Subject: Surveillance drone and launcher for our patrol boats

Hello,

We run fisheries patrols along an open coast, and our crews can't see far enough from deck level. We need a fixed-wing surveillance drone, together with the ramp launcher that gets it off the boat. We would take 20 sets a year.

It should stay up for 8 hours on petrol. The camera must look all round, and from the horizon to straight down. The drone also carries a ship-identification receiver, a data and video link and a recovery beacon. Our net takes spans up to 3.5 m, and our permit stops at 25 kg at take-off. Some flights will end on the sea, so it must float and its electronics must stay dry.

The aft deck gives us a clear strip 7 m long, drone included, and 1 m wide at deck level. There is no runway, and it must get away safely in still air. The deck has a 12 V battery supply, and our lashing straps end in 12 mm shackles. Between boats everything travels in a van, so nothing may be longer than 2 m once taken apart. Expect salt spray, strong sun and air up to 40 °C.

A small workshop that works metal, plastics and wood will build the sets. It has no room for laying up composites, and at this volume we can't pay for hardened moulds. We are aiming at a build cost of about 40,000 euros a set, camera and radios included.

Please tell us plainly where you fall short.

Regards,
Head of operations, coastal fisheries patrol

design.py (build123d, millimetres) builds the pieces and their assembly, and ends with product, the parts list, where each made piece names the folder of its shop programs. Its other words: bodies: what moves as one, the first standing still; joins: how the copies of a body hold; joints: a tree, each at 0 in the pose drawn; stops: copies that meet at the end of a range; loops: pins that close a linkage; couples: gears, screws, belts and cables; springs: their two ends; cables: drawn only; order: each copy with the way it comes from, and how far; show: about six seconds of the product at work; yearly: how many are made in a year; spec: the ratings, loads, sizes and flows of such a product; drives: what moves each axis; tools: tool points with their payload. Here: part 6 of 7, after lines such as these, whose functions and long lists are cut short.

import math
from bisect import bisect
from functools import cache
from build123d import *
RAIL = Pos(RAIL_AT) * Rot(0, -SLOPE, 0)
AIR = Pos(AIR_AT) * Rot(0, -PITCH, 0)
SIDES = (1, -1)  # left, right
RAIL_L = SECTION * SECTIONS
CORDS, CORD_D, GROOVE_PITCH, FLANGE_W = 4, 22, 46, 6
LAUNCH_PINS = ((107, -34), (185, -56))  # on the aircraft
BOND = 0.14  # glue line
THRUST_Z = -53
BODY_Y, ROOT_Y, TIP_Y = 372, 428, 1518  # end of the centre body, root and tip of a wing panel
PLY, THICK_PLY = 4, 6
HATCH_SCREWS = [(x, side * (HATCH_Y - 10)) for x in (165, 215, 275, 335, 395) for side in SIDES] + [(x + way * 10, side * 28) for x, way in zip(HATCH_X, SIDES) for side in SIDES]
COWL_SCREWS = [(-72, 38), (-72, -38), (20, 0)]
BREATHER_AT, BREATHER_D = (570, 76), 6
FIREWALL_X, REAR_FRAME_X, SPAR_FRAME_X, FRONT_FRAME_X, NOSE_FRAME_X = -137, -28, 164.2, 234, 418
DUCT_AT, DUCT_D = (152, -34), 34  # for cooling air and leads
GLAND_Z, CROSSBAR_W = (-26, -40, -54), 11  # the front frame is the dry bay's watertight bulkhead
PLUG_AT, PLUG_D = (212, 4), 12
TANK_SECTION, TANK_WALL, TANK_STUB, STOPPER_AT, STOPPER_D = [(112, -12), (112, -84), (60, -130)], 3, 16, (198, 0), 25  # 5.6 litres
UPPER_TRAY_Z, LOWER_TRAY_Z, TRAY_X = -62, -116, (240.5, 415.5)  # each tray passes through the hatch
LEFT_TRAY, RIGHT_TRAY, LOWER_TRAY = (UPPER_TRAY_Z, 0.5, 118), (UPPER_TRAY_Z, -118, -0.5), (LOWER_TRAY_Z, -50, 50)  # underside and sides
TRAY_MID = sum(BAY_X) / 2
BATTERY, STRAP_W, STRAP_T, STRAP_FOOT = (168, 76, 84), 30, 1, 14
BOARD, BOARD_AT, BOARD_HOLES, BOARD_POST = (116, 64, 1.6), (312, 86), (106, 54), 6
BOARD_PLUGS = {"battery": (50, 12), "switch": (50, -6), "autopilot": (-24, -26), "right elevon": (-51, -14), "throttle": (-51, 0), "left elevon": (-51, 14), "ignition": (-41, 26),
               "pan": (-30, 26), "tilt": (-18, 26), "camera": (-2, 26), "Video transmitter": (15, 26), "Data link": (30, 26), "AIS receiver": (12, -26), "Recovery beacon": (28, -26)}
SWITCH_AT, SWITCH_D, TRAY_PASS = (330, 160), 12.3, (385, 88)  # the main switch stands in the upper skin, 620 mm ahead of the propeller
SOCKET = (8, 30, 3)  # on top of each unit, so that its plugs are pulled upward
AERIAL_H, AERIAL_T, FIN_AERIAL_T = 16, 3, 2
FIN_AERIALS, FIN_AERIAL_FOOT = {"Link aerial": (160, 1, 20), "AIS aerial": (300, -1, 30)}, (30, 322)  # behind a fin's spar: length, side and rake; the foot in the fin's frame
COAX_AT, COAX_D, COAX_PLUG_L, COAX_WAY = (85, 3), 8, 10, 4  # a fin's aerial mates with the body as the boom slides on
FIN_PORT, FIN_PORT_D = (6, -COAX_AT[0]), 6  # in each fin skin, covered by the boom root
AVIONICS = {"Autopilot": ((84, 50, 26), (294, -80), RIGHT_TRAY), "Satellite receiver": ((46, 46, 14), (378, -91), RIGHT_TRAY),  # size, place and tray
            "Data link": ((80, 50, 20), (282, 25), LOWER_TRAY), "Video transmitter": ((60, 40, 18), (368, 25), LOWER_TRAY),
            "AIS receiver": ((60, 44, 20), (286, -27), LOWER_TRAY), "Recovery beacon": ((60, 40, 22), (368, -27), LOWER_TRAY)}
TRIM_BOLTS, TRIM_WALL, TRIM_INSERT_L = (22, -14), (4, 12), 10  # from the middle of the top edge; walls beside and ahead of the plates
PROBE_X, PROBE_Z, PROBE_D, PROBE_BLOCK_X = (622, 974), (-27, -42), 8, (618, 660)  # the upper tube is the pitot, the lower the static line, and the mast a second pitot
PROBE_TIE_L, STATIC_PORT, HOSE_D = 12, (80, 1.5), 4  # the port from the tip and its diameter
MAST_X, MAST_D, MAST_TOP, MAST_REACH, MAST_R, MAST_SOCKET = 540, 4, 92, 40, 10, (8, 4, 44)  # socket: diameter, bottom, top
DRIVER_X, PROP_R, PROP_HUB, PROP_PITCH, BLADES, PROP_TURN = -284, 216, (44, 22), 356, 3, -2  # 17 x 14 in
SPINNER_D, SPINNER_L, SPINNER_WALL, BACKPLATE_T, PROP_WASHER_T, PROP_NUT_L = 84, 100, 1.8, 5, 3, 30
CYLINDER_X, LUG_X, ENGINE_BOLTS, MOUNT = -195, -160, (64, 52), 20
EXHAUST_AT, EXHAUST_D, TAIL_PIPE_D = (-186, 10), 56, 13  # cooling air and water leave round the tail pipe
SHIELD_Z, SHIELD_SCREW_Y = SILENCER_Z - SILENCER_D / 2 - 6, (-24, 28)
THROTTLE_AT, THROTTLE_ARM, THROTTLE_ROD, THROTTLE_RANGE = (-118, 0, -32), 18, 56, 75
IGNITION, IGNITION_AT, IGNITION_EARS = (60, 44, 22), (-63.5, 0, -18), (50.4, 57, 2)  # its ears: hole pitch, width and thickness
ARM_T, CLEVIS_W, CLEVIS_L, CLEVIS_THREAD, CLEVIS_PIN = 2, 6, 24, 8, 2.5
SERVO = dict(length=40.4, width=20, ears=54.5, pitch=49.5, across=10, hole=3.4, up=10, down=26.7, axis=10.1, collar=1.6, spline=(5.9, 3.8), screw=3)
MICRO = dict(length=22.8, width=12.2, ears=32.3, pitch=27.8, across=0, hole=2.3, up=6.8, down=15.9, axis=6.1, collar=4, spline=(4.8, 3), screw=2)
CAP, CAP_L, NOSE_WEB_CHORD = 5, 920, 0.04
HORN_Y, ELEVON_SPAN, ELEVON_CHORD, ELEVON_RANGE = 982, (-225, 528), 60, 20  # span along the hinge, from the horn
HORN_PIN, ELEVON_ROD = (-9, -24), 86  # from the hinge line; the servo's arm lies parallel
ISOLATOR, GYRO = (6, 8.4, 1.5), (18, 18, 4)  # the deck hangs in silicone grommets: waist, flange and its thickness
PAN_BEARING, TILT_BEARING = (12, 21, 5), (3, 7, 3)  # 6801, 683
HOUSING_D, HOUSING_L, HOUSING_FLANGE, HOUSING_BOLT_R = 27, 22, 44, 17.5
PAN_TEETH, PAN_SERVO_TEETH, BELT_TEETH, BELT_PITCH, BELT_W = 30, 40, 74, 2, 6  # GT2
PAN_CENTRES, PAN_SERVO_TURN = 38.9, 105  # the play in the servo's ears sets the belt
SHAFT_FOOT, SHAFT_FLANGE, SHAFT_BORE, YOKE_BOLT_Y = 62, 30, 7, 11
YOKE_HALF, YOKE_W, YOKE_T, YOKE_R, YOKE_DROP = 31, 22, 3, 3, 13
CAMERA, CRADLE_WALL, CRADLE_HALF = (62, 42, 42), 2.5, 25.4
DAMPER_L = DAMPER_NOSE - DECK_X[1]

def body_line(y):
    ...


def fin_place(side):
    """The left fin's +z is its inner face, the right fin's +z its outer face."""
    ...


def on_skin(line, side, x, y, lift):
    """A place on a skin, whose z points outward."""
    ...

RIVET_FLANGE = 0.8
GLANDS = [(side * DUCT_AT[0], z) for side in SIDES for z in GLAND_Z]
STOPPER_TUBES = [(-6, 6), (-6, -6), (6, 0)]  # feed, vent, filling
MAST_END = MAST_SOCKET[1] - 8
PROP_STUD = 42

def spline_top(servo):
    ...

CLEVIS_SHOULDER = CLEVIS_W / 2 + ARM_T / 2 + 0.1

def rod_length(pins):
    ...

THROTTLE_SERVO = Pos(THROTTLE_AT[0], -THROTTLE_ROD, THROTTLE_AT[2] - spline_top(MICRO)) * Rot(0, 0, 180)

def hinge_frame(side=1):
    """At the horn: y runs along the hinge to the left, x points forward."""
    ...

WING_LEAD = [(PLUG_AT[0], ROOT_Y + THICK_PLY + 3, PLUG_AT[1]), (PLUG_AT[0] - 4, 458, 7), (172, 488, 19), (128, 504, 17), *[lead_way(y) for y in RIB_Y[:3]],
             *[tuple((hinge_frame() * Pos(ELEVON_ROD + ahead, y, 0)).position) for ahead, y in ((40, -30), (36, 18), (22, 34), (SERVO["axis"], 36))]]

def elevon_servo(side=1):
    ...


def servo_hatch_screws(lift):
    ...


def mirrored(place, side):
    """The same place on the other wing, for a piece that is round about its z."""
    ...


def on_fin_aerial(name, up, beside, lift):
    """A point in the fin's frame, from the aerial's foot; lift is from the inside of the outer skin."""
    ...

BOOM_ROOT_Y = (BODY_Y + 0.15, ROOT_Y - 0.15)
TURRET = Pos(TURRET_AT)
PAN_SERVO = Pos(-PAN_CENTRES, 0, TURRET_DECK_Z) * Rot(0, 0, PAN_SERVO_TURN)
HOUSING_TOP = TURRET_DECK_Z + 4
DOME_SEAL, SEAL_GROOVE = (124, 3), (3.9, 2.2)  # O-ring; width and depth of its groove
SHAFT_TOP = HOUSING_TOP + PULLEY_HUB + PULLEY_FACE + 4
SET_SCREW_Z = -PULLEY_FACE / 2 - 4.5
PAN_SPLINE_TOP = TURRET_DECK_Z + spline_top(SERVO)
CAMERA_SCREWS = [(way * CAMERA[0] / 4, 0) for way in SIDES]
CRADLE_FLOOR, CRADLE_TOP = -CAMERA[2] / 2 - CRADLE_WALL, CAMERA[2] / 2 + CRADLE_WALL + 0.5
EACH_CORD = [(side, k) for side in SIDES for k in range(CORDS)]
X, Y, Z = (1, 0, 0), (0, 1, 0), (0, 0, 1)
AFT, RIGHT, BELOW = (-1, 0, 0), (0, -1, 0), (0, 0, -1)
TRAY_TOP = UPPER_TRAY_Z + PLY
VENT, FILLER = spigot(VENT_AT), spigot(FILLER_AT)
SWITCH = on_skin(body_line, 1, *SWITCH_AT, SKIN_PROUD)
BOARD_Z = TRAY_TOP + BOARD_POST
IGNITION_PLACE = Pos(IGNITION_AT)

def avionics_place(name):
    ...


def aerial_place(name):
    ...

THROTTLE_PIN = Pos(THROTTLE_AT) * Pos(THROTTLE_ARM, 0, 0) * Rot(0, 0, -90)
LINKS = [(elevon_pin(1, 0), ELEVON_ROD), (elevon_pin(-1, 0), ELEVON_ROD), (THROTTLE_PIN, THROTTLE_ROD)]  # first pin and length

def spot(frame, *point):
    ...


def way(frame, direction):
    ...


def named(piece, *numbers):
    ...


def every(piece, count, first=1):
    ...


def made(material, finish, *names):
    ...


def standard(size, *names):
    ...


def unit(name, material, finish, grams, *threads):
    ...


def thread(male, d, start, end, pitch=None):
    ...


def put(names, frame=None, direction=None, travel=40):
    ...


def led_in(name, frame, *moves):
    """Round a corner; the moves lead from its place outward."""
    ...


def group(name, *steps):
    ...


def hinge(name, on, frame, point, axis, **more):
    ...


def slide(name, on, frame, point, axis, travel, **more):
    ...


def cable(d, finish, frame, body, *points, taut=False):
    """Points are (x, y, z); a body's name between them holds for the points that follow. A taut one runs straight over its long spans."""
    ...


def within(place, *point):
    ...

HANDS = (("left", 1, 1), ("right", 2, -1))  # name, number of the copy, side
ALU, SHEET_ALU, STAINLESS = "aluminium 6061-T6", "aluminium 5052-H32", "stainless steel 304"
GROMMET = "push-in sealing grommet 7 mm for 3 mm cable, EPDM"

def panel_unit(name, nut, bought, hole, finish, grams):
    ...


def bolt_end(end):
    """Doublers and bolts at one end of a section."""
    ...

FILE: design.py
def rail_section(k):
    return group(f"section {k}", put(f"Rail floor-{k}"), put(every("Rail side", 2, 2 * k - 1), RAIL, Z), put(f"Rail track-{k}", RAIL, Z))


def wheel_set(hand, k, side):
    out, back, four = (0, side, 0), (0, -side, 0), range(4 * k - 3, 4 * k + 1)
    return [*[group(f"wheel {n}", put(f"Carriage wheel-{n}"), *[put([f"Wheel outer ring-{m}", f"Wheel inner ring-{m}"], RAIL, out) for m in (2 * n - 1, 2 * n)]) for n in four],
            group(f"{hand} cheek", put(f"Wheel cheek-{k}"), put(named("Wheel spacer", *four), RAIL, back), *[put(f"@wheel {n}", RAIL, back) for n in four], put(named("Wheel bolt", *four), RAIL, back))]


def roller_set(hand, k, side):
    out, back = (0, side, 0), (0, -side, 0)
    return [group(f"{hand} roller", put(f"Cord roller-{k}"), put([f"Roller outer ring-{2 * k - 1}", f"Roller inner ring-{2 * k - 1}"], RAIL, back), put(f"Roller spacer-{k}", RAIL, out, 200),
                  put([f"Roller outer ring-{2 * k}", f"Roller inner ring-{2 * k}"], RAIL, out)),
            put(f"Roller collar-{k}", RAIL, out, 220), put(f"@{hand} roller", RAIL, out, 220), put(f"End washer-{k}", RAIL, out), put(f"Roller bolt-{k}", RAIL, out)]


FLOOR = Pos()
launcher_order = [
    *[rail_section(k) for k in (1, 2, 3)],
    group("stern", put("Stern plate-1"), put(every("Stern tongue", 2), RAIL, X), put("Shelf web-1", RAIL, AFT), put("Winch plate-1", RAIL, AFT), put("Shelf-1", RAIL, Z), put("Shelf-2", RAIL, BELOW), put(every("Latch lug", 2), RAIL, Z),
          put("Shelf rib-1", RAIL, Y, 90), put("Shelf rib-2", RAIL, RIGHT, 90), put("Release bracket-1", RAIL, AFT), put("Hawse-1", RAIL, AFT),
          put("Rear beam-1", RAIL, X), put(every("Beam bolt", 2), RAIL, X), put(every("Foot block", 2), RAIL, AFT), put(every("Block bolt", 4), RAIL, X), put(every("Pad eye", 2), RAIL, X), put(every("Pad eye screw", 4), RAIL, AFT),
          put(named("Groove screw", 1, 2), RAIL, Y), put(named("Groove screw", 3, 4), RAIL, RIGHT),
          *[step for k in (1, 2) for step in (group(f"rear foot {k}", put([f"Rear stud-{k}", f"Rear pad-{k}"]), put(f"Rear foot nut-{k}", FLOOR, Z, 70)), put(f"@rear foot {k}", FLOOR, BELOW, 60))],
          *[put([f"Winch case-{k}", f"Winch drum-{k}"], RAIL, AFT) for k in (1, 2)], put(every("Winch bolt", 4) + every("Lower winch bolt", 2) + every("Long winch bolt", 2), RAIL, X, 140), put("Stern grommet-1", RAIL, X),
          put(every("Contactor", 2), RAIL, AFT), put(every("Contactor screw", 4), RAIL, AFT),
          group("panel", put("Guard-1"), put(["Emergency stop-1", "Supply socket-1", "Remote socket-1"], RAIL, AFT), put(["Stop nut-1", "Supply nut-1", "Remote nut-1"], RAIL, X)),
          put("@panel", RAIL, AFT, 140), put(named("Guard screw", 1, 2), RAIL, Y), put(named("Guard screw", 3, 4), RAIL, RIGHT)),
    group("front stand", put("Leg-1"), put("Leg head-1", RAIL, Z), put("Anchor lug-1", RAIL, X), put("Anchor lug-2", RAIL, AFT), put("Leg sole-1", FLOOR, BELOW), put("Crossbar-1", FLOOR, BELOW),
          *[step for _, k, side in HANDS for step in (put(f"Stay-{k}", FLOOR, (0, side, 0)), put(f"Stay screw-{2 * k - 1}", FLOOR, Z), put(f"Stay screw-{2 * k}", FLOOR, (0, side, 0)))],
          *[step for k in (1, 2, 3) for step in (group(f"front foot {k}", put([f"Front stud-{k}", f"Front pad-{k}"]), put(f"Front foot nut-{k}", FLOOR, Z, 110)), put(f"@front foot {k}", FLOOR, BELOW, 100))]),
    put("@stern"), put("@section 1", RAIL, X, 100), *bolt_end(0), put("Limit switch-1", RAIL, Z), put("Limit nut-1", RAIL, BELOW), led_in("Limit switch-2", RAIL, (0, 0, -60), (65, 0, 0), (0, 90, 0)), put("Limit nut-2", RAIL, Z),
    put(every("Splice plate", 2), RAIL, X, 100), *bolt_end(1), put("@section 2", RAIL, X, 100), *bolt_end(2),
    put(every("Splice plate", 2, 3), RAIL, X, 100), *bolt_end(3), put("Nut plate-1", RAIL, X, 150), put("@front stand", RAIL, BELOW), put(every("Leg bolt", 2), RAIL, BELOW),
    put("@section 3", RAIL, X, 150), *bolt_end(4), put(every("Leg bolt", 2, 3), RAIL, BELOW),
    put("Roller axle-1", RAIL, Y, 320), *[step for hand in HANDS for step in roller_set(*hand)],
    *[step for hand in HANDS for step in wheel_set(*hand)],
    *[group(f"{hand} arm", put(f"Arm block-{k}"), put(f"Arm tube-{k}", RAIL, Z), put(f"Arm cap-{k}", RAIL, Z), put(f"Saddle-{k}", RAIL, Z)) for hand, k, _ in HANDS],
    *[group(f"cord end {n}", put(f"Cord bush-{n}"), put(f"Carriage eye-{n}", RAIL, (0, side, 0))) for n, (side, _) in enumerate(EACH_CORD, 1)],
    group("catch", put("Catch plate-1"), put(every("Catch lug", 2), RAIL, Z), put(["Catch hub-1", "Catch roller-1"], RAIL, Z), put("Catch bolt-1", RAIL, Y, 50), put("Catch nut-1", RAIL, RIGHT)),
    group("deck post", put("Deck post-1"), put("Post nut-1", RAIL, BELOW)),
    group("carriage", put("Deck-1"), put(every("Arm dowel", 4), RAIL, Z), put("@left cheek", RAIL, BELOW), put("@right cheek", RAIL, BELOW), put(every("Deck screw", 8), RAIL, Z), put("Bumper-1", RAIL, X), put(every("Bumper screw", 4), RAIL, X),
          *[put([f"Damper body-{k}", f"Damper rod-{k}"], RAIL, X, DAMPER_L + 20) for k in (1, 2)], put("Home magnet-1", RAIL, BELOW), put("@deck post", RAIL, Z),
          put("@left arm", RAIL, Z), put("@right arm", RAIL, Z), put(every("Arm washer", 8), RAIL, BELOW), put(every("Arm screw", 8), RAIL, BELOW), put("@catch", RAIL, Z), put(every("Catch screw", 2), RAIL, Z),
          put(every("Cord cheek", 2), RAIL, BELOW), put(every("Cheek screw", 4), RAIL, Z), *[put(f"@cord end {n}", RAIL, BELOW) for n in range(1, 9)],
          put("Cord bolt-1", RAIL, Y, 190), put("Cord bolt-2", RAIL, RIGHT, 190)),
    put("@carriage", RAIL, X, RAIL_L + 60),
    group("head", put("Head plate-1"), put(every("Head cheek", 2), RAIL, X, 110), put(every("Buffer", 2), RAIL, AFT), put("Buffer cover-1", RAIL, Z), put(every("Cover screw", 2), RAIL, Z),
          group("head wheel", put("Head wheel-1"), put("Head axle-1", RAIL, Y, 80)), put("@head wheel", RAIL, X, 150), put("Head bolt-1", RAIL, RIGHT, 120), put("Head nut-1", RAIL, Y)),
    put("@head", RAIL, X, 100), *bolt_end(5),
    group("hook", put("Latch hook-1"), put("Latch bush-1", RAIL, Y)),
    put("Latch spring-1", RAIL, Z), led_in("@hook", RAIL, (0, 0, 24), (7, 0, 0), (0, 0, 90)), put("Latch pin-1", RAIL, Y), put("Latch clip-1", RAIL, Z), put("Safety pin-1", RAIL, RIGHT),
    group("spreader", put("Spreader bar-1"), put("Rope eye-1", RAIL, AFT), put("Limit magnet-1", RAIL, Z),
          *[step for _, k, side in HANDS for n in range(CORDS + 1) for step in (
              put(f"Spreader lug-{5 * k - 4 + n}", RAIL, (0, side, 0)), put(f"Spreader eye-{4 * k - 3 + n}" if n < CORDS else f"Spreader bolt-{k}", RAIL, (0, side, 0), 170))]),
    put("Left slider shoe-1", RAIL, Y, 60), put("Right slider shoe-1", RAIL, RIGHT, 60), put("@spreader", RAIL, BELOW, 80), put(every("Shoe screw", 4), RAIL, BELOW, 50),
]

# ---------------------------------------------------------------- aircraft
YELLOW = "#e6b800 paint"
ENGINE_UNIT = "two-stroke petrol aero engine (motor) 30 cm3, 2.2 kW at 8000 rpm, reverse rotation, left-hand stud, with carburettor and silencer"
SERVO_UNIT, PAN_UNIT, MICRO_UNIT = "sealed digital servo 40 x 20, 6 V 2 A, 2 N m", "sealed digital servo 40 x 20, 270 degrees, 6 V 2 A, 2 N m", "digital micro servo 23 x 12, 6 V 0.7 A, 0.4 N m"
HINGE_UNIT, SWITCH_UNIT = "pinned point hinge 4 mm, nylon", "sealed main switch 12 mm, latching, guarded, IP67, 24 V 10 A"
UNIT_NAMES = {"Autopilot": ("autopilot 5 V 0.6 A with inertial and air-data sensors", 140), "Satellite receiver": ("satellite navigation receiver 5 V 0.1 A with patch aerial", 40),
              "Data link": ("data link modem 868 MHz, 9 to 17 V 0.5 A", 120), "Video transmitter": ("video transmitter 2.4 GHz 9 to 17 V 0.5 A", 70),
              "AIS receiver": ("AIS receiver 9 to 17 V 0.1 A", 90), "Recovery beacon": ("satellite recovery beacon 406 MHz, 9 to 17 V 0.1 A, with its own reserve cell", 80)}


def boxed_unit(name, size, grams):
    return unit(name, "aluminium", "dark grey paint", grams, *[thread(False, 3, (k * size[0] / 4, 0, 0), (k * size[0] / 4, 0, 8)) for k in SIDES])


def servo_unit(name, bought, servo, grams):
    top = spline_top(servo)
    return {name: unit(bought, "pa6", "black plastic", grams - 1), f"{name} output": unit(bought, "steel", "steel", 1, thread(False, servo["screw"], (0, 0, top), (0, 0, top - 6)))}


def shared(folder, material, **finishes):
    return {name.replace("_", " "): {"folder": folder, "material": material, "finish": finish} for name, finish in finishes.items()}


aircraft_pieces = {
    **made("PC", YELLOW, "Lower shell", "Upper shell", "Left upper wing skin", "Left lower wing skin", "Right upper wing skin", "Right lower wing skin"),
    **shared("left_face_fin_skin", "PC", Left_outer_fin_skin=YELLOW, Right_inner_fin_skin="black paint"),
    **shared("right_face_fin_skin", "PC", Right_outer_fin_skin=YELLOW, Left_inner_fin_skin="black paint"),
    **made("PC", "clear", "Dome"),
    **made("PA12", YELLOW, "Cowl", "Hatch", "Left tip float", "Right tip float", "Left boom root", "Right boom root", "Left servo hatch", "Right servo hatch"),
    **made("PA12", "black paint", "Spinner", "Turret base"),
    **made("PA12", "grey plastic", "Hatch frame", "Left servo frame", "Right servo frame", "Probe block", "Probe tie", "Throttle bracket", "Cradle", "Turret deck", "Spar tie", "Trim seat",
           "Bow strip", "Left nose strip", "Right nose strip", "Drip tray", "Dowel cap", "Ignition shelf", "Joiner nose", "Mast foot"),
    **made("plywood", "birch", "Firewall", "Rear frame", "Spar frame", "Front frame", "Nose frame", "Body rib", "Left tray", "Right tray", "Tray ledge",
           "Main spar", "Rear spar", "Root rib", "Joiner rib", "Inner rib", "Middle rib", "Outer rib", "Tip rib", "Nose web", "Fin spar", "Boom spar"),
    **made("spruce", YELLOW, "Left elevon", "Right elevon"),
    **made("HDPE", "white plastic", "Fuel tank"),
    **made(ALU, "aluminium", "Spar sleeve", "Joiner", "Joiner plug", "Dowel", "Hardpoint", "Probe tube", "Static tube", "Mast socket", "Propeller washer", "Pan housing", "Pan shaft"),
    **made(ALU, "black anodised aluminium", "Backplate", "Dome ring"),
    **made(SHEET_ALU, "aluminium", "Battery strap", "Yoke", "Heat shield"),
    **made(SHEET_ALU, "black anodised aluminium", "Lower tray"),
    **made(STAINLESS, "stainless steel", "Mast", "Trim plate"),
    **made("FR4", "green plastic", "Power board"),
    **standard("ISO7380 M3x6", "Elevon arm screw"), **standard("ISO7380 M3x8", "Hatch screw", "Yoke screw", "Camera screw"),
    **standard("ISO7380 M3x10", "Unit screw", "Pulley screw", "Tray screw", "Bracket screw"), **standard("ISO7380 M3x12", "Turret screw"), **standard("ISO7380 M4x8", "Shield screw"), **standard("ISO4762 M3x6", "Ignition screw"),
    **standard("ISO4762 M2x6", "Throttle arm screw", "Tilt servo screw"), **standard("ISO4762 M3x8", "Strap screw"), **standard("ISO4762 M3x10", "Cowl screw", "Trunnion screw"),
    **standard("ISO4762 M3x16", "Board screw"), **standard("ISO4762 M4x12", "Wing bolt"), **standard("ISO4762 M4x35", "Spinner screw"), **standard("ISO4762 M5x10", "Engine screw"),
    **standard("ISO4017 M5x40", "Trim screw"), "Trim insert": {"bought": f"INSERT M5x{TRIM_INSERT_L}"},
    **standard("TAPPING 2.2x6.5", "Servo hatch screw"), **standard("TAPPING 2.2x9.5", "Throttle servo screw"), **standard("TAPPING 2.9x9.5", "Servo screw"), **standard("TAPPING 2.9x13", "Ring screw", "Housing screw"),
    **standard("ISO4032 M2", "Rod nut"), **standard("ISO10511 M3", "Board nut"), **standard("ISO7040 M5", "Mount nut"), **standard("ISO4026 M3x4", "Pulley set screw"), **standard("ISO2338 8x22", "Launch pin"),
    **standard("BEARING 6801", "Pan inner ring", "Pan outer ring"), **standard("BEARING 683", "Tilt inner ring", "Tilt outer ring"),
    **standard(f"ROD M2x{rod_length(ELEVON_ROD)}", "Elevon rod"), **standard(f"ROD M2x{rod_length(THROTTLE_ROD)}", "Throttle rod"),
    **{f"{name} insert": {"bought": "INSERT M3x4"} for name in ("Hatch", "Cradle", "Bracket", "Turret", "Ignition")}, "Dome seal": {"bought": "ORING {}x{}".format(*DOME_SEAL)},
    "Hatch washer": unit("sealing washer M3, nylon", "pa6", "white plastic", 0.1),
    "Hatch seal": unit("self-adhesive EPDM foam strip 4 x 2", "foam", "black rubber", 2),
    "Battery pad": unit("self-adhesive EPDM foam pad 6 mm", "foam", "black rubber", 1),
    "Rivet nut": unit("rivet nut M3, flat head, aluminium", "aluminium", "aluminium", 0.4, thread(False, 3, (0, 0, RIVET_FLANGE), (0, 0, -9))),
    "Tee nut": unit("drive-in nut M3, stainless", "stainless steel", "stainless steel", 1, thread(False, 3, (0, 0, -1), (0, 0, PLY - 0.4))),
    "Breather": unit("membrane vent plug 6 mm, IP67", "pa6", "black plastic", 0.5),
    "Tank vent": unit("fuel vent fitting 6 mm, with hose barb and float valve", "pa6", "black plastic", 1),
    "Fuel filler": unit("dry-break fuel filler valve 6 mm, with hose barb", "aluminium", "aluminium", 3),
    "Tank strip": unit("self-adhesive nitrile foam strip 4 x 4, fuel-proof", "foam", "black rubber", 1), "Stub strip": unit("self-adhesive nitrile foam strip 4 x 4, fuel-proof", "foam", "black rubber", 1),
    "Tank pad": unit("self-adhesive nitrile foam pad 10 mm, fuel-proof", "foam", "black rubber", 6),
    "Mount washer": unit("large washer M5, ISO 7093, stainless", "stainless steel", "stainless steel", 1.5),
    "Float plug": unit("blanking plug 10 mm, nylon", "pa6", "black plastic", 0.4),
    "Spar cap": unit(f"pultruded carbon fibre rod {CAP} x {CAP}, cut to {CAP_L}", "carbon fibre", "black plastic", 36),
    **{f"{hand.title()} wing core": unit("two-part pouring resin for rigid closed-cell polyurethane foam, 32 kg/m3, low pressure", "foam", "#d9c98f plastic", 122) for hand, _, _ in HANDS},
    "Turret washer": unit("large washer M3, ISO 7093, stainless", "stainless steel", "stainless steel", 0.35),
    "Deck isolator": unit("silicone damping grommet M3 with a steel spacer sleeve", "silicone rubber", "black rubber", 0.5),
    "Rate gyro": unit("self-adhesive three-axis rate gyro module, serial, 9 to 17 V 0.01 A", "pa6", "black plastic", 3),
    **{name: unit(f"self-adhesive {kind} dipole aerial {band}, with coaxial lead", "pa6", "black plastic", grams) for name, kind, band, grams in (
        ("Link aerial", "end-fed strip", "868 MHz", 12), ("Video aerial", "flat", "2.4 GHz", 6), ("Beacon aerial", "flat", "406 MHz, loaded", 9), ("AIS aerial", "end-fed strip", "162 MHz, loaded", 20))},
    **{f"Aerial {half}": unit(f"sealed blind-mate coaxial {half} 8 mm, 50 ohm, floating contact", "brass", "brass", 3) for half in ("socket", "plug")},
    "Grommet": unit(GROMMET, "rubber", "black rubber", 0.3), "Yoke bush": unit("snap-in cable bush 8 mm, nylon grommet", "pa6", "black plastic", 0.1),
    "Board spacer": unit("spacer 3.2 x 6 x 6, nylon", "pa6", "white plastic", 0.2),
    "Tilt shim": unit("shim washer 3 x 4.2 x 0.6, stainless", "stainless steel", "stainless steel", 0.03),
    "Wing socket": unit("sealed blind-mate socket 12 mm, 3-pole 5 A", "pa6", "black plastic", 9), "Wing plug": unit("sealed blind-mate plug 12 mm, 3-pole 5 A", "pa6", "black plastic", 9),
    "Tank stopper": unit("petrol tank stopper 25 mm, FKM, with feed pipe, filter clunk, vent and filling pipe", "rubber FKM", "black rubber", 40),
    **{name: boxed_unit(bought, AVIONICS[name][0], grams) for name, (bought, grams) in UNIT_NAMES.items()},
    "Battery": unit("hard-case lithium-ion battery 4S 14.8 V 35 Ah, 28 cells 21700, with protection and thermistor", "pa6", "dark blue plastic", 2050),
    **panel_unit("Main switch", "Switch nut", SWITCH_UNIT, SWITCH_D, "black plastic", 18),
    "Engine": unit(ENGINE_UNIT, "aluminium", "aluminium", 790),
    "Crankshaft": unit(ENGINE_UNIT, "steel", "steel", 170, thread(True, 8, (DRIVER_X - 16, 0, 0), (DRIVER_X - PROP_STUD, 0, 0))),
    "Silencer": unit(ENGINE_UNIT, "aluminium", "aluminium", 110, *[thread(False, 4, (EXHAUST_AT[0], y, SHIELD_Z), (EXHAUST_AT[0], y, SHIELD_Z + 8)) for y in SHIELD_SCREW_Y]),
    "Throttle lever": unit(ENGINE_UNIT, "steel", "steel", 4),
    "Ignition": unit("potted electronic ignition 6 V 0.8 A with Hall sensor input", "aluminium", "dark grey paint", 120),
    "Engine mount": unit("rubber mount 20 x 20, stud and socket M5", "rubber", "black rubber", 16, thread(True, 5, (0, 0, 0), (0, 0, -14)), thread(False, 5, (0, 0, MOUNT), (0, 0, MOUNT - 7))),
    "Propeller": unit("three-blade pusher propeller 17 x 14 in, carbon", "pa6-gf30", "black plastic", 170),
    "Propeller nut": unit("spinner adapter lock nut M8 left-hand / M4", "steel", "zinc steel", 26, thread(False, 8, (0, 0, 0), (0, 0, 15)), thread(False, 4, (0, 0, 15), (0, 0, PROP_NUT_L))),
    **servo_unit("Elevon servo", SERVO_UNIT, SERVO, 62), **servo_unit("Pan servo", PAN_UNIT, SERVO, 62), **servo_unit("Throttle servo", MICRO_UNIT, MICRO, 14), **servo_unit("Tilt servo", MICRO_UNIT, MICRO, 14),
    "Elevon servo arm": unit("splined arm 25 teeth, 26 mm", "aluminium", "black anodised aluminium", 3), "Throttle servo arm": unit("splined arm 21 teeth, 18 mm", "pa6", "black plastic", 1),
    "Clevis": unit("clevis M2 for a shoulder screw", "aluminium", "black anodised aluminium", 1, thread(False, 2, (CLEVIS_L, 0, 0), (CLEVIS_L - CLEVIS_THREAD - 2, 0, 0)), thread(False, 2, (0, 0, -ARM_T / 2 - 0.1), (0, 0, -CLEVIS_W / 2))),
    "Clevis screw": unit("shoulder screw 2.5 x 4, M2, stainless", "stainless steel", "stainless steel", 0.3, thread(True, 2, (0, 0, -CLEVIS_SHOULDER), (0, 0, -CLEVIS_W))),
    "Hinge fork": unit(HINGE_UNIT, "pa6", "white plastic", 0.4), "Hinge tongue": unit(HINGE_UNIT, "pa6", "white plastic", 0.4),
    "Horn": unit("glue-in control horn 4 mm", "aluminium", "black anodised aluminium", 1),
    "Pan pulley": unit(f"GT2 pulley {PAN_TEETH} teeth, bore 12", "aluminium", "aluminium", 8, thread(False, 3, (PAN_BEARING[0] / 2, 0, SET_SCREW_Z), (10, 0, SET_SCREW_Z))),
    "Servo pulley": unit(f"GT2 pulley {PAN_SERVO_TEETH} teeth, splined bore 25 teeth", "aluminium", "aluminium", 11),
    "Pan belt": unit(f"GT2 toothed belt {BELT_TEETH * BELT_PITCH} x {BELT_W}", "rubber", "black rubber", 2),
    "Camera": unit("zoom block camera 10x with image stabiliser and serial control, 9 to 17 V 0.25 A", "aluminium", "black paint", 190, *[thread(False, 3, (x, y, -CAMERA[2] / 2), (x, y, 7 - CAMERA[2] / 2)) for x, y in CAMERA_SCREWS]),
}
for name in ("Lower shell", "Upper shell", "Cowl"):
    aircraft_pieces[name]["inside"] = "black paint"
aircraft_pieces["Pan belt"]["flexible"] = True


def link_parts(k, pushrod):
    return [pushrod, *[copy for piece in ("Clevis", "Clevis screw", "Rod nut") for copy in every(piece, 2, 2 * k - 1)]]


moving_parts = {
    "propeller": [f"{name}-1" for name in ("Crankshaft", "Backplate", "Propeller", "Propeller washer", "Propeller nut", "Spinner", "Spinner screw")],
    "throttle": ["Throttle lever-1"], "throttle servo": ["Throttle servo output-1", "Throttle servo arm-1", "Throttle arm screw-1"], "throttle rod": link_parts(3, "Throttle rod-1"),
    **{f"{hand} elevon": [f"{hand.title()} elevon-1", f"Horn-{k}", *every("Hinge tongue", 4, 4 * k - 3)] for hand, k, _ in HANDS},
    **{f"{hand} servo": [f"Elevon servo output-{k}", f"Elevon servo arm-{k}", f"Elevon arm screw-{k}"] for hand, k, _ in HANDS},
    **{f"{hand} rod": link_parts(k, f"Elevon rod-{k}") for hand, k, _ in HANDS},
    "pan servo": ["Pan servo output-1", "Servo pulley-1", "Pulley screw-1"],
    "camera pan": ["Pan shaft-1", "Pan pulley-1", "Pulley set screw-1", "Yoke-1", "Yoke bush-1", "Tilt servo-1", "Tilt outer ring-1", *every("Pan inner ring", 2), *every("Yoke screw", 2), *every("Tilt servo screw", 2)],
    "camera tilt": ["Cradle-1", "Camera-1", "Rate gyro-1", "Tilt servo output-1", "Tilt inner ring-1", "Cradle insert-1", "Trunnion screw-1", *every("Tilt shim", 2), *every("Camera screw", 2)],
}

COUNTS = {2: ("Breather", "Body rib", "Wing socket", "Battery pad", "Strap screw", "Ignition screw", "Bracket insert", "Bracket screw", "Throttle servo screw", "Main spar", "Rear spar", "Root rib", "Joiner rib", "Inner rib",
              "Outer rib", "Tip rib", "Joiner", "Joiner plug", "Spar tie", "Wing bolt", "Dowel", "Wing plug", "Elevon servo", "Fin spar", "Boom spar", "Hardpoint", "Pan outer ring", "Trim insert", "Trim screw",
              "Dowel cap", "Shield screw", "Ignition insert", "Nose web", "Middle rib", "Joiner nose", "Aerial socket", "Aerial plug"),
          3: ("Rivet nut", "Cowl screw", "Housing screw", "Turret insert", "Turret washer", "Turret screw", "Deck isolator", "Trim plate"),
          4: ("Board spacer", "Board screw", "Board nut", "Engine mount", "Mount nut", "Engine screw", "Launch pin", "Mount washer", "Spar cap", "Float plug"),
          6: ("Grommet", "Ring screw", "Tray ledge", "Tray screw"), 8: ("Hinge fork", "Servo hatch screw", "Tee nut"), 12: ("Unit screw", "Servo screw"), len(HATCH_SCREWS): ("Hatch insert", "Hatch washer", "Hatch screw")}
airframe = [f"{name}-1" for name in aircraft_pieces] + [copy for count, names in COUNTS.items() for name in names for copy in every(name, count - 1, 2)]
aircraft_bodies = {"aircraft": [copy for copy in airframe if not any(copy in parts for parts in moving_parts.values())], **moving_parts}


def joined(how, to, *names):
    return [[name, to, how] for name in names]


FIN_AERIAL_COPIES = [f"{name}-1" for name in FIN_AERIALS]  # left, right


def wing_joins(hand, k):
    upper, lower = [f"{hand.title()} {face} wing skin-1" for face in ("upper", "lower")]
    inner, outer = [f"{hand.title()} {face} fin skin-1" for face in ("inner", "outer")]
    root, elevon = f"{hand.title()} boom root-1", f"{hand.title()} elevon-1"
    webs = [f"{name}-{k}" for name in ("Main spar", "Rear spar", "Root rib", "Joiner rib", "Inner rib", "Middle rib", "Outer rib", "Tip rib", "Nose web")] + [f"{hand.title()} tip float-1"]
    return [*joined("glue", lower, upper, *webs, f"{hand.title()} servo frame-1"), *joined("glue", upper, *webs), *joined("glue", f"{hand.title()} wing core-1", upper, lower),
            *joined("glue", f"Main spar-{k}", *every("Spar cap", 2, 2 * k - 1)), *joined("glue", f"{hand.title()} tip float-1", *every("Float plug", 2, 2 * k - 1)),
            *joined("glue", f"Root rib-{k}", f"Joiner-{k}", f"Dowel-{k}", f"Wing plug-{k}"), *joined("glue", f"Joiner-{k}", f"Joiner rib-{k}", f"Joiner plug-{k}", f"Joiner nose-{k}"),
            *joined("glue", f"Spar tie-{k}", f"Joiner-{k}", f"Main spar-{k}", f"Root rib-{k}", f"Joiner rib-{k}"),
            *joined("glue", f"Rear spar-{k}", *every("Hinge fork", 4, 4 * k - 3)), *joined("glue", elevon, f"Horn-{k}", *every("Hinge tongue", 4, 4 * k - 3)),
            *joined("glue", inner, outer, f"Fin spar-{k}", f"Boom spar-{k}", root), *joined("glue", outer, f"Fin spar-{k}", f"Boom spar-{k}", root), [f"Hardpoint-{k}", root, "glue"],
            *joined("press", f"Hardpoint-{k}", *every("Launch pin", 2, 2 * k - 1)), *joined("glue", f"Body rib-{k}", "Spar sleeve-1", f"Wing socket-{k}", f"Dowel cap-{k}", f"Aerial socket-{k}"),
            [f"Aerial plug-{k}", root, "glue"], [FIN_AERIAL_COPIES[k - 1], outer, "glue"], [f"Elevon servo arm-{k}", f"Elevon servo output-{k}", "press"]]


FRAMES = ["Firewall-1", "Rear frame-1", "Spar frame-1", "Front frame-1", "Nose frame-1", *every("Body rib", 2), "Bow strip-1", "Left nose strip-1", "Right nose strip-1"]
# Ahead of the front frame the hull is dry; behind it, it is open to the cooling air and drains itself. The shells are painted inside and on their cut edges too, with fuel-proof two-pack polyurethane.
# The glue is a toughened epoxy on sanded faces; pads, strips, aerials, the gyro and the hatch's seal stick by their own film. Screws in tapped metal are set with thread locker.
aircraft_joins = [
    *joined("glue", "Lower shell-1", "Upper shell-1", "Turret base-1", "Trim seat-1", *FRAMES), *joined("glue", "Upper shell-1", *FRAMES, "Hatch frame-1", "Probe block-1", "Mast foot-1"),
    *joined("glue", "Front frame-1", *named("Tray ledge", 1, 3, 5)), *joined("glue", "Nose frame-1", *named("Tray ledge", 2, 4, 6)), ["Drip tray-1", "Lower shell-1", "glue"],
    *joined("glue", "Drip tray-1", "Tank vent-1", "Fuel filler-1"), ["Tank strip-1", "Spar frame-1", "glue"], *joined("glue", "Rear frame-1", "Stub strip-1", "Ignition shelf-1"),
    *joined("glue", "Front frame-1", "Tank pad-1", "Video aerial-1", "Beacon aerial-1"), ["Rate gyro-1", "Cradle-1", "glue"],
    *joined("press", "Ignition shelf-1", *every("Ignition insert", 2)), *joined("press", "Turret deck-1", *every("Deck isolator", 3)),
    ["Spar sleeve-1", "Spar frame-1", "glue"], *joined("glue", "Mast socket-1", "Mast-1", "Mast foot-1"), ["Hatch seal-1", "Hatch frame-1", "glue"],
    *joined("glue", "Battery-1", *every("Battery pad", 2)), *joined("press", "Throttle bracket-1", *every("Bracket insert", 2)), *joined("press", "Turret base-1", *every("Turret insert", 3)),
    *joined("glue", "Probe block-1", "Probe tube-1", "Static tube-1"), *joined("glue", "Probe tie-1", "Probe tube-1", "Static tube-1"), *joined("glue", "Upper shell-1", *every("Breather", 2)),
    *joined("press", "Hatch frame-1", *every("Hatch insert", len(HATCH_SCREWS))), *joined("press", "Trim seat-1", *every("Trim insert", 2)), *joined("crimp", "Upper shell-1", *every("Rivet nut", 3)),
    *[[f"Tee nut-{k}", wood, "press"] for k, wood in enumerate(["Left tray-1", "Right tray-1", *every("Tray ledge", 6)], 1)],
    ["Tank stopper-1", "Fuel tank-1", "press"], *joined("press", "Pan housing-1", *every("Pan outer ring", 2)), *joined("press", "Pan shaft-1", *every("Pan inner ring", 2)), ["Tilt outer ring-1", "Yoke-1", "glue"], ["Yoke bush-1", "Yoke-1", "press"],
    *joined("press", "Front frame-1", *every("Grommet", len(GLANDS))), ["Front frame-1", "Hatch frame-1", "glue"],
    ["Cradle insert-1", "Cradle-1", "press"], ["Tilt servo output-1", "Cradle-1", "glue"], ["Servo pulley-1", "Pan servo output-1", "press"], ["Throttle servo arm-1", "Throttle servo output-1", "press"],
    *[join for hand, k, _ in HANDS for join in wing_joins(hand, k)],
]
GIMBAL = AIR * TURRET
aircraft_joints = [
    # The shear pins hold the aircraft in the forks until its own momentum carries it off.
    {**slide("aircraft", "carriage", AIR, (LAUNCH_PINS[0][0], 0, LAUNCH_PINS[0][1]), X, [0, 1500], comes_out=True, holds_by="load", after={"left shear pin": 25, "right shear pin": 25}), "axis": way(RAIL, X)},
    hinge("propeller", "aircraft", AIR, (DRIVER_X, 0, THRUST_Z), X),
    hinge("throttle", "aircraft", AIR, THROTTLE_AT, Z, range=[-THROTTLE_RANGE / 2, THROTTLE_RANGE / 2]),
    hinge("throttle servo", "aircraft", AIR * THROTTLE_SERVO, (0, 0, spline_top(MICRO)), Z),
    hinge("throttle rod", "throttle", AIR * THROTTLE_PIN, (0, 0, 0), Z),
    *[joint for hand, _, side in HANDS for joint in (
        hinge(f"{hand} elevon", "aircraft", AIR * hinge_frame(side), (0, 0, 0), Y, range=[-ELEVON_RANGE, ELEVON_RANGE]),
        hinge(f"{hand} servo", "aircraft", AIR * hinge_frame(side), (ELEVON_ROD, 0, 0), Y),
        hinge(f"{hand} rod", f"{hand} elevon", AIR * hinge_frame(side), (HORN_PIN[0], 0, HORN_PIN[1]), Y))],
    hinge("camera pan", "aircraft", GIMBAL, (0, 0, HOUSING_TOP - HOUSING_L / 2), Z, range=[-180, 180]),
    hinge("pan servo", "aircraft", GIMBAL, (-PAN_CENTRES, 0, PAN_SPLINE_TOP), Z),
    hinge("camera tilt", "camera pan", GIMBAL, (0, 0, 0), Y, range=[0, 90]),
]
aircraft_loops = [{"between": [f"{name} rod", f"{name} servo"], "at": spot(AIR * pin, length, 0, 0), "axis": way(AIR * pin, Z)} for name, (pin, length) in zip(("left", "right", "throttle"), LINKS)]
aircraft_couples = [{"follows": "pan servo", "drive": "camera pan", "between": ["Servo pulley-1", "Pan pulley-1"], "belt": "Pan belt-1"}]
PAN_RATIO = PAN_TEETH / PAN_SERVO_TEETH
aircraft_drives = [
    {"joint": "propeller", "by": ["Engine-1", "Crankshaft-1"], "rated": 2.6, "peak": 3, "speed": 48000},
    {"joint": "throttle", "by": ["Throttle servo-1", "Throttle servo output-1"], "rated": 0.15, "peak": 0.4, "speed": 500},
    *[{"joint": f"{hand} elevon", "by": [f"Elevon servo-{k}", f"Elevon servo output-{k}"], "rated": 0.9, "peak": 2, "speed": 400} for hand, k, _ in HANDS],
    {"joint": "camera pan", "by": ["Pan servo-1", "Pan servo output-1"], "rated": 0.9 * PAN_RATIO, "peak": 2 * PAN_RATIO, "speed": 60},
    {"joint": "camera tilt", "by": ["Tilt servo-1", "Tilt servo output-1"], "rated": 0.15, "peak": 0.4, "speed": 60},
]


def lead(d, *points, finish="black rubber"):
    return cable(d, finish, AIR, "aircraft", *points)


def from_board(plug, rise=14):
    x, y = [a + b for a, b in zip(BOARD_AT, BOARD_PLUGS[plug])]
    return (x, y, BOARD_Z + BOARD[2] + 7), (x, y, BOARD_Z + BOARD[2] + 7 + rise)


def into_unit(name, socket, ahead, left):
    """Down into one of a unit's sockets, from this direction."""
    (long, _, high), place = AVIONICS[name][0], avionics_place(name)
    return [within(place, long / 2 - SOCKET[0] + ahead * off, socket + left * off, high + SOCKET[2] + rise) for off, rise in ((16, 17), (3, 10), (0, 0))]


def from_aerial(name):
    return [within(aerial_place(name), 0, 0, AERIAL_T + out) for out in (0, 8)]


def going_aft(side, gland, *frames):
    """Through one of the bulkhead's grommets, and on through the ducts of these frames."""
    return [(x, side * DUCT_AT[0], GLAND_Z[gland]) for x in (FRONT_FRAME_X + 10, FRONT_FRAME_X - 10, *frames)]


def wing_lead(side):
    return lead(3, *[(x, side * y, z) for x, y, z in WING_LEAD])


def to_wing(side):
    x, z = PLUG_AT
    return [*going_aft(side, 0), (x - 8, side * 174, -22), (x - 4, side * 220, -12), (x, side * 300, 0), (x, side * 345, z), (x, side * (BODY_Y - THICK_PLY - 3), z)]


def fin_lead(name):
    """From the plug in the boom root, aft under the boom's spar and up to the aerial's foot."""
    side, (x, z), (port_x, port_y) = FIN_AERIALS[name][1], COAX_AT, FIN_PORT
    inside = [(port_x + 6, port_y + 9, -side), (port_x + 8, port_y + 30, 0), (14, 0, 0), (10, 190, 0), (6, 280, 0), *[on_fin_aerial(name, up, 0, -BOND - FIN_AERIAL_T / 2 - out) for up, out in ((-14, 1), (0, 0))]]
    return lead(2, *[(x, side * (BOOM_ROOT_Y[0] + COAX_PLUG_L + out), z) for out in (0, 11)], *[within(fin_place(side), *point) for point in inside])


def from_fin(side):
    """From the socket in the body rib, forward through the spar frame's duct and the bulkhead's lowest grommet."""
    x, z = COAX_AT
    return [*[(x, side * (BODY_Y - THICK_PLY - back), z) for back in (8, 26)], (98, side * 270, -8), (124, side * 188, -26), (SPAR_FRAME_X, side * (DUCT_AT[0] + 9), DUCT_AT[1] - 4), *going_aft(side, 2)[::-1]]


def over_the_battery(x):
    return [(x, y, TRAY_TOP + BATTERY[2] + rise) for y, rise in ((48, -8), (26, 7), (-26, 7), (-48, -6))]


def down_the_pass(k):
    x, y = TRAY_PASS[0] + 5 * math.cos(k * math.pi / 2), TRAY_PASS[1] + 5 * math.sin(k * math.pi / 2)
    return (x - 8, y, -32), (x, y, TRAY_TOP + 4), (x, y - 1, UPPER_TRAY_Z - 6)


def in_turret(*points):
    return [point if isinstance(point, str) else within(TURRET, *point) for point in points]


def fuel_hose(tube, over_sleeve, in_frame, *points):
    """From a tube of the stopper, over the spar sleeve and through the rear frame's slot at these y."""
    x, y = [a + b for a, b in zip(STOPPER_AT, STOPPER_TUBES[tube])]
    return lead(5, (x, y, 2), (x, y, 14), (170, over_sleeve, 30), (130, over_sleeve, 24), (REAR_FRAME_X, in_frame, 10), *points, finish="yellow rubber")


DOWN_THE_SHAFT = [[(NOSE_FRAME_X, 56 + 6 * k, -6), *in_turret((-30, 18 + 3 * k, 158), (-4, 2 * k, 140), (0, 1.5 * k, SHAFT_TOP + 8), (0, 1.5 * k, SHAFT_TOP), "camera pan", (0, 1.5 * k, SHAFT_FOOT), (0, 1.5 * k, SHAFT_FOOT - YOKE_T))] for k in SIDES]
NIPPLE = (THROTTLE_AT[0] + 4, 23, THRUST_Z - 6)
# Aircraft supply: the 14.8 V 35 Ah battery (518 Wh) feeds the power board through its 10 A fuse and the main switch; at 52 W in flight, 8 hours use 80 % of it.
#   The main switch is worked from outside, ahead of the wing, and stops the engine at once.
#   6 V 3 A rail A: left elevon servo (2 A at stall, through the wing plug) and throttle servo (0.7 A).
#   6 V 3 A rail B: right elevon servo (2 A), and the ignition (0.8 A) behind a transistor that the autopilot must hold on: it is the engine's stop from the ground station.
#   6 V 3 A rail C: pan servo (2 A) and tilt servo (0.7 A).
#   5 V 3 A rail: autopilot (0.6 A), which feeds the satellite receiver and sends the five servo pulses back through the board; each servo has its own driver and potentiometer.
#   Switched battery, each behind its own 1 A fuse: camera and rate gyro (0.25 A), data link (0.5 A), video transmitter (0.5 A), AIS receiver and beacon (0.1 A each).
# Signals run in the same leads and are joined on the board: screened video from the camera to the video transmitter; a serial pair between autopilot and data link, for commands and telemetry;
#   serial lines from the AIS receiver and the rate gyro to the autopilot, which steadies pan and tilt by it; its zoom line to the camera; and a tenth of the battery's voltage. Each radio has a coaxial lead to its aerial, those in the fins through a blind-mate pair.
aircraft_cables = [
    lead(5, *[(TRAY_MID + 70, BATTERY[1] / 2 + out, 8) for out in (0, 14)], (378, 86, 0), *from_board("battery", 20)[::-1], finish="red rubber"),
    lead(4, *from_board("switch"), (356, 104, -14), (342, 140, -22), *[within(SWITCH, 0, 0, -down) for down in (36, 20)], finish="red rubber"),
    lead(4, *from_board("autopilot", 22), *over_the_battery(292), *into_unit("Autopilot", 12, -1, 0)),
    lead(2.5, *into_unit("Satellite receiver", 0, -1, 0)[::-1], *into_unit("Autopilot", -12, 1, 0)),
    lead(3, *from_board("left elevon"), (262, 110, -14), (266, 134, -20), *to_wing(1)),
    lead(3, *from_board("right elevon", 24), *over_the_battery(256), (260, -84, 0), (266, -130, -20), *to_wing(-1)),
    *[wing_lead(side) for side in SIDES],
    lead(3, *from_board("throttle", 26), *over_the_battery(264), (268, -84, 0), (272, -130, -30), *going_aft(-1, 1, SPAR_FRAME_X, REAR_FRAME_X), (-58, -122, -50), (-68, -74, -57),
         *[within(THROTTLE_SERVO, MICRO["axis"] - MICRO["length"] - out, 0, -12) for out in (14, 0)]),
    lead(3, *from_board("ignition"), (274, 134, -30), *going_aft(1, 1, SPAR_FRAME_X, REAR_FRAME_X), (-62, 116, -22), *[within(IGNITION_PLACE, -16, IGNITION[1] / 2 + out, 14) for out in (26, 0)]),
    lead(5, *[within(IGNITION_PLACE, -IGNITION[0] / 2 - out, 8, 14) for out in (0, 10)], (-114, 6, -8), (-126, 3, -17), (-136, 1, -20), (-149, 0, -16), (-157, 0, -3), (-157, 0, 17),
         (-142, 0, 39), (-129, 0, 51), (-124, 0, 65), (-132, 0, 81), (-145, 0, 84), (-158, 0, 79), (CYLINDER_X + 26, 0, THRUST_Z + 118), finish="black silicone"),  # to the plug
    lead(2, *[within(IGNITION_PLACE, -IGNITION[0] / 2 - out, -8, 14) for out in (0, 10)], (FIREWALL_X, -8, -11), (-150, -22, -12), (-166, -38, -12), (-215, -38, -26), (-250, -22, -42), (-256, -16, -45), finish="black silicone"),  # to the Hall sensor
    lead(3, *from_board("pan", 26), (360, 76, -2), (NOSE_FRAME_X, 45, -6), *in_turret((-30, -12, 146), (20, -26, 122), (28, -28, 88), (14, -40, 72), *[within(PAN_SERVO, SERVO["axis"] - SERVO["length"] - out, 0, -20) for out in (12, 0)])),
    lead(2.5, *from_board("tilt", 30), (365, 82, 4), *DOWN_THE_SHAFT[1], *in_turret((-8, -8, 50), (-19, -26, 42), (-14, -44, 32), (0, -46, 24), (0, -46, MICRO["length"] - MICRO["axis"]))),
    lead(2.5, *from_board("camera", 30), (368, 90, 2), *DOWN_THE_SHAFT[0], *in_turret((-10, 3, 48), (-34, 3, 34), "camera tilt", (-44, 0, 10), (-39, 0, 1), (-CAMERA[0] / 2, 0, 0))),
    lead(1.5, *in_turret("camera tilt", (-GYRO[0] / 2, 0, CRADLE_TOP + 2), (-24, 0, CRADLE_TOP + 3), (-37, 0, 22), (-37, 0, 13), (-CAMERA[0] / 2, 0, 10))),  # the gyro shares the camera's lead
    lead(3, *from_board("Data link"), *down_the_pass(1), (366, 74, -76), *into_unit("Data link", -8, 1, 0)),
    lead(3, *from_board("Video transmitter"), *down_the_pass(0), (390, 70, -77), *into_unit("Video transmitter", 8, 0, 1)),
    lead(3, *from_board("AIS receiver"), *down_the_pass(2), (364, 62, -77), (340, 0, -73), *into_unit("AIS receiver", 8, 1, 0)),
    lead(3, *from_board("Recovery beacon"), *down_the_pass(3), (380, 62, -76), (380, 20, -73), *into_unit("Recovery beacon", 8, 0, 1)),
    *[fin_lead(name) for name in FIN_AERIALS],
    lead(3, *from_fin(1), (282, 140, -66), (308, 112, -77), *into_unit("Data link", 8, 0, 1)),
    lead(3, *from_fin(-1), (280, -140, -66), (302, -108, -77), *into_unit("AIS receiver", -8, 0, -1)),
    lead(2.5, *from_aerial("Video aerial"), (290, -170, -42), (346, -122, -76), (372, -40, -72), *into_unit("Video transmitter", -8, 0, -1)),
    lead(2.5, *from_aerial("Beacon aerial"), (286, -240, -10), (336, -168, -46), (378, -120, -76), *into_unit("Recovery beacon", -8, 0, -1)),
    lead(HOSE_D, (MAST_X, 0, MAST_END), (MAST_X - 6, -4, -18), (480, -44, -20), (NOSE_FRAME_X, -62, -8), *into_unit("Autopilot", 6, 1, 0), finish="white rubber"),  # the mast's pitot hose
    *[lead(HOSE_D, *[(PROBE_BLOCK_X[0] - out, 0, z) for out in (-3, 10)], (545, -40 - 8 * k, -30), (470, -62 - 8 * k, -14), (NOSE_FRAME_X, -70 - 8 * k, -8), *into_unit("Autopilot", -6 * k, 1, 0), finish="white rubber")
      for k, z in enumerate(PROBE_Z)],  # pitot and static hose
    fuel_hose(0, 12, 42, (-70, 46, -16), (-100, 46, -48), (NIPPLE[0] + 2, 36, NIPPLE[2]), NIPPLE),  # feed
    fuel_hose(1, -12, -40, (-58, -44, -8), (-72, -40, -52), *[within(VENT, 0, 0, -rise) for rise in (40, 7)]),  # vent
    fuel_hose(2, 0, -50, (-52, -56, -6), (-58, -40, -52), *[within(FILLER, 0, 0, -rise) for rise in (40, 7)]),  # filling
]


def fit(names, direction=None, travel=40, frame=AIR):
    return put(names, frame, direction, travel)


def through_hatch(name, *moves):
    """In through the hatch or another of the hull's openings."""
    return led_in(name, AIR, *moves)


def one_by_one(names, places, travel=20):
    """Each comes in along the z of its own place."""
    return [put(name, AIR * place, Z, travel) for name, place in zip(names, places)]


def servo_pair(name, k=1):
    return [f"{name}-{k}", f"{name} output-{k}"]


def link_steps(name, k, pushrod, frame, *moves):
    """The rod goes on with its lock nuts and clevises, then their pins."""
    pin = AIR * LINKS[k - 1][0]
    ends = [put(f"{piece}-{n}", pin, end, 12) for piece in ("Rod nut", "Clevis") for n, end in ((2 * k - 1, AFT), (2 * k, X))]
    return [group(name, put(pushrod), *ends), led_in(f"@{name}", frame, *moves), put(every("Clevis screw", 2, 2 * k - 1), pin, Z, 8)]


def wing_steps(hand, k, side):
    title, out, back, at_hinge, servo = hand.title(), (0, side, 0), (0, -side, 0), AIR * hinge_frame(side), AIR * elevon_servo(side)
    return [
        group(f"{hand} elevon", fit(f"{title} elevon-1"), put(f"Horn-{k}", at_hinge, BELOW), *[put([f"Hinge tongue-{n}", f"Hinge fork-{n}"], at_hinge, X) for n in range(4 * k - 3, 4 * k + 1)]),
        group(f"{hand} servo", put(servo_pair("Elevon servo", k)), put(f"Elevon servo arm-{k}", servo, Z, 10), put(f"Elevon arm screw-{k}", servo, Z, 10)),
        group(f"{hand} servo hatch", fit(f"{title} servo hatch-1"), fit(f"@{hand} servo", Z), put(every("Servo screw", 4, 4 * k - 3), servo, Z, 10)),
        group(f"{hand} wing root", fit(f"Root rib-{k}"), fit(f"Joiner-{k}", back, 160), fit(f"Joiner plug-{k}", back), fit(f"Joiner nose-{k}", back), fit(f"Dowel-{k}", back), fit(f"Wing plug-{k}", out, 60), fit(f"Spar tie-{k}", out, 140), fit(f"Joiner rib-{k}", out)),
        group(f"{hand} spar", fit(f"Main spar-{k}"), fit(every("Spar cap", 2, 2 * k - 1), X)),
        group(f"{hand} float", fit(f"{title} tip float-1"), fit(every("Float plug", 2, 2 * k - 1), back, 10)),
        group(f"{hand} wing", fit(f"{title} lower wing skin-1"), fit(f"@{hand} spar", Z, 60), fit([f"Nose web-{k}", f"Rear spar-{k}"], Z, 60), fit(f"@{hand} wing root", Z, 60),
              fit([f"{rib} rib-{k}" for rib in ("Inner", "Middle", "Outer", "Tip")], Z, 60), fit(f"{title} servo frame-1", Z), fit(f"{title} upper wing skin-1", Z, 60),
              {"put": [f"{title} wing core-1"], "in_place": "poured"}, fit(f"@{hand} float", (-0.48, side, 0), 60), put(f"@{hand} elevon", at_hinge, AFT, 90), fit(f"@{hand} servo hatch", BELOW),
              *one_by_one(every("Servo hatch screw", 4, 4 * k - 3), [mirrored(place, side) for place in servo_hatch_screws(0)]), *link_steps(f"{hand} rod", k, f"Elevon rod-{k}", at_hinge, (0, 0, -12))),
        group(f"{hand} fin", fit(f"{title} outer fin skin-1"), put([f"Fin spar-{k}", f"Boom spar-{k}", FIN_AERIAL_COPIES[k - 1]], AIR * fin_place(side), (0, 0, side)), put(f"{title} inner fin skin-1", AIR * fin_place(side), (0, 0, side))),
        group(f"{hand} hardpoint", fit(f"Hardpoint-{k}"), fit(every("Launch pin", 2, 2 * k - 1), out)),
        group(f"{hand} boom", fit(f"{title} boom root-1"), fit(f"@{hand} hardpoint", back), fit(f"@{hand} fin", AFT, 260), fit(f"Aerial plug-{k}", back)),
    ]


def tray_steps(tray, first):
    names = [name for name in AVIONICS if AVIONICS[name][2] == tray]
    return fit([f"{name}-1" for name in names], Z), fit(every("Unit screw", 2 * len(names), first), BELOW)


aircraft_order = [
    group("throttle servo", fit("Throttle bracket-1"), fit(every("Bracket insert", 2), AFT), fit(servo_pair("Throttle servo"), Z), fit(every("Throttle servo screw", 2), Z), fit("Throttle servo arm-1", Z), fit("Throttle arm screw-1", Z)),
    group("firewall", fit("Firewall-1"), fit(every("Engine mount", 4), AFT), fit(every("Mount washer", 4), X), fit(every("Mount nut", 4), X), fit("@throttle servo", X), fit(every("Bracket screw", 2), AFT)),
    group("engine", fit(["Engine-1", "Crankshaft-1", "Silencer-1", "Throttle lever-1"]), fit("Heat shield-1", BELOW, 160), fit(every("Shield screw", 2), BELOW)),
    group("ignition shelf", fit("Ignition shelf-1"), fit(every("Ignition insert", 2), Z)),
    group("rear frame", fit("Rear frame-1"), fit("Stub strip-1", X), fit("@ignition shelf", AFT)),
    group("spar frame", fit("Spar frame-1"), fit("Tank strip-1", X)),
    group("front frame", fit("Front frame-1"), fit("Tank pad-1", AFT), fit(["Video aerial-1", "Beacon aerial-1"], X)),
    group("tank", fit("Fuel tank-1"), fit("@rear frame", AFT), fit("@spar frame", X, 90), fit("Tank stopper-1", Z)),
    *[group(f"ledge {k}", fit(f"Tray ledge-{k}"), fit(f"Tee nut-{k + 2}", BELOW)) for k in range(1, 7)],
    group("battery", fit("Battery-1"), fit("Battery pad-1", X), fit("Battery pad-2", AFT)),
    group("right tray", fit("Right tray-1"), fit("Tee nut-2", BELOW), *tray_steps(RIGHT_TRAY, 1)),
    group("left tray", fit("Left tray-1"), fit("Tee nut-1", BELOW), fit(every("Board spacer", 4), Z), fit("Power board-1", Z), fit(every("Board screw", 4), Z), fit(every("Board nut", 4), BELOW)),
    group("lower tray", fit("Lower tray-1"), *tray_steps(LOWER_TRAY, 5)),
    group("carry-through", fit("Spar sleeve-1"), *[step for _, k, side in HANDS for step in (fit(f"Body rib-{k}", (0, side, 0)), fit([f"Wing socket-{k}", f"Aerial socket-{k}", f"Dowel cap-{k}"], (0, -side, 0)))]),
    group("cradle", fit("Cradle-1"), fit("Cradle insert-1", Y), fit("Camera-1", X, 70), fit(every("Camera screw", 2), BELOW), fit("Rate gyro-1", Z)),
    group("yoke", fit("Yoke-1"), fit(["Tilt outer ring-1", "Tilt inner ring-1"], Y), fit("Pan shaft-1", Z), fit(every("Yoke screw", 2), BELOW), fit("Yoke bush-1", BELOW, 10), fit("Tilt shim-1", RIGHT, 10), fit("@cradle", BELOW, 60),
          fit(servo_pair("Tilt servo"), RIGHT), fit(every("Tilt servo screw", 2), RIGHT), fit("Tilt shim-2", Y), fit("Trunnion screw-1", Y)),
    group("pan housing", fit("Pan housing-1"), fit(["Pan outer ring-1", "Pan inner ring-1"], BELOW), fit(["Pan outer ring-2", "Pan inner ring-2"], Z)),
    group("turret base", fit("Turret base-1"), fit(every("Turret insert", 3), BELOW, 12)),
    group("gimbal", fit("Turret deck-1"), fit(every("Deck isolator", 3), Z, 12), fit("@pan housing", Z), fit(every("Housing screw", 3), Z), fit(servo_pair("Pan servo"), Z), fit(every("Servo screw", 4, 9), Z), fit("@yoke", BELOW, 100),
          fit("Pan pulley-1", Z), fit("Pulley set screw-1", X), fit("Servo pulley-1", Z), fit("Pulley screw-1", Z), {"put": ["Pan belt-1"], "in_place": "wound"}),
    group("trim seat", fit("Trim seat-1"), fit(every("Trim insert", 2), AFT, 60)),
    group("hatch frame", fit("Hatch frame-1"), *one_by_one(every("Hatch insert", len(HATCH_SCREWS)), [on_skin(body_line, 1, x, y, 0) for x, y in HATCH_SCREWS]), fit("Hatch seal-1", Z)),
    group("upper shell", fit("Upper shell-1"), fit("@hatch frame", BELOW, 130), *one_by_one(every("Rivet nut", 3), [on_skin(body_line, 1, x, y, 0) for x, y in COWL_SCREWS]),
          *one_by_one(every("Breather", 2), [on_skin(body_line, 1, BREATHER_AT[0], side * BREATHER_AT[1], 0) for side in SIDES]),
          put("Main switch-1", AIR * SWITCH, Z), put("Switch nut-1", AIR * SWITCH, BELOW, 24),
          fit("Probe block-1", BELOW, 80), fit(["Probe tube-1", "Static tube-1"], X, 100), fit("Probe tie-1", X), fit("Mast foot-1", BELOW, 100), fit("Mast socket-1", Z, 50), fit("Mast-1", Z, 60)),
    *[step for hand in HANDS for step in wing_steps(*hand)],
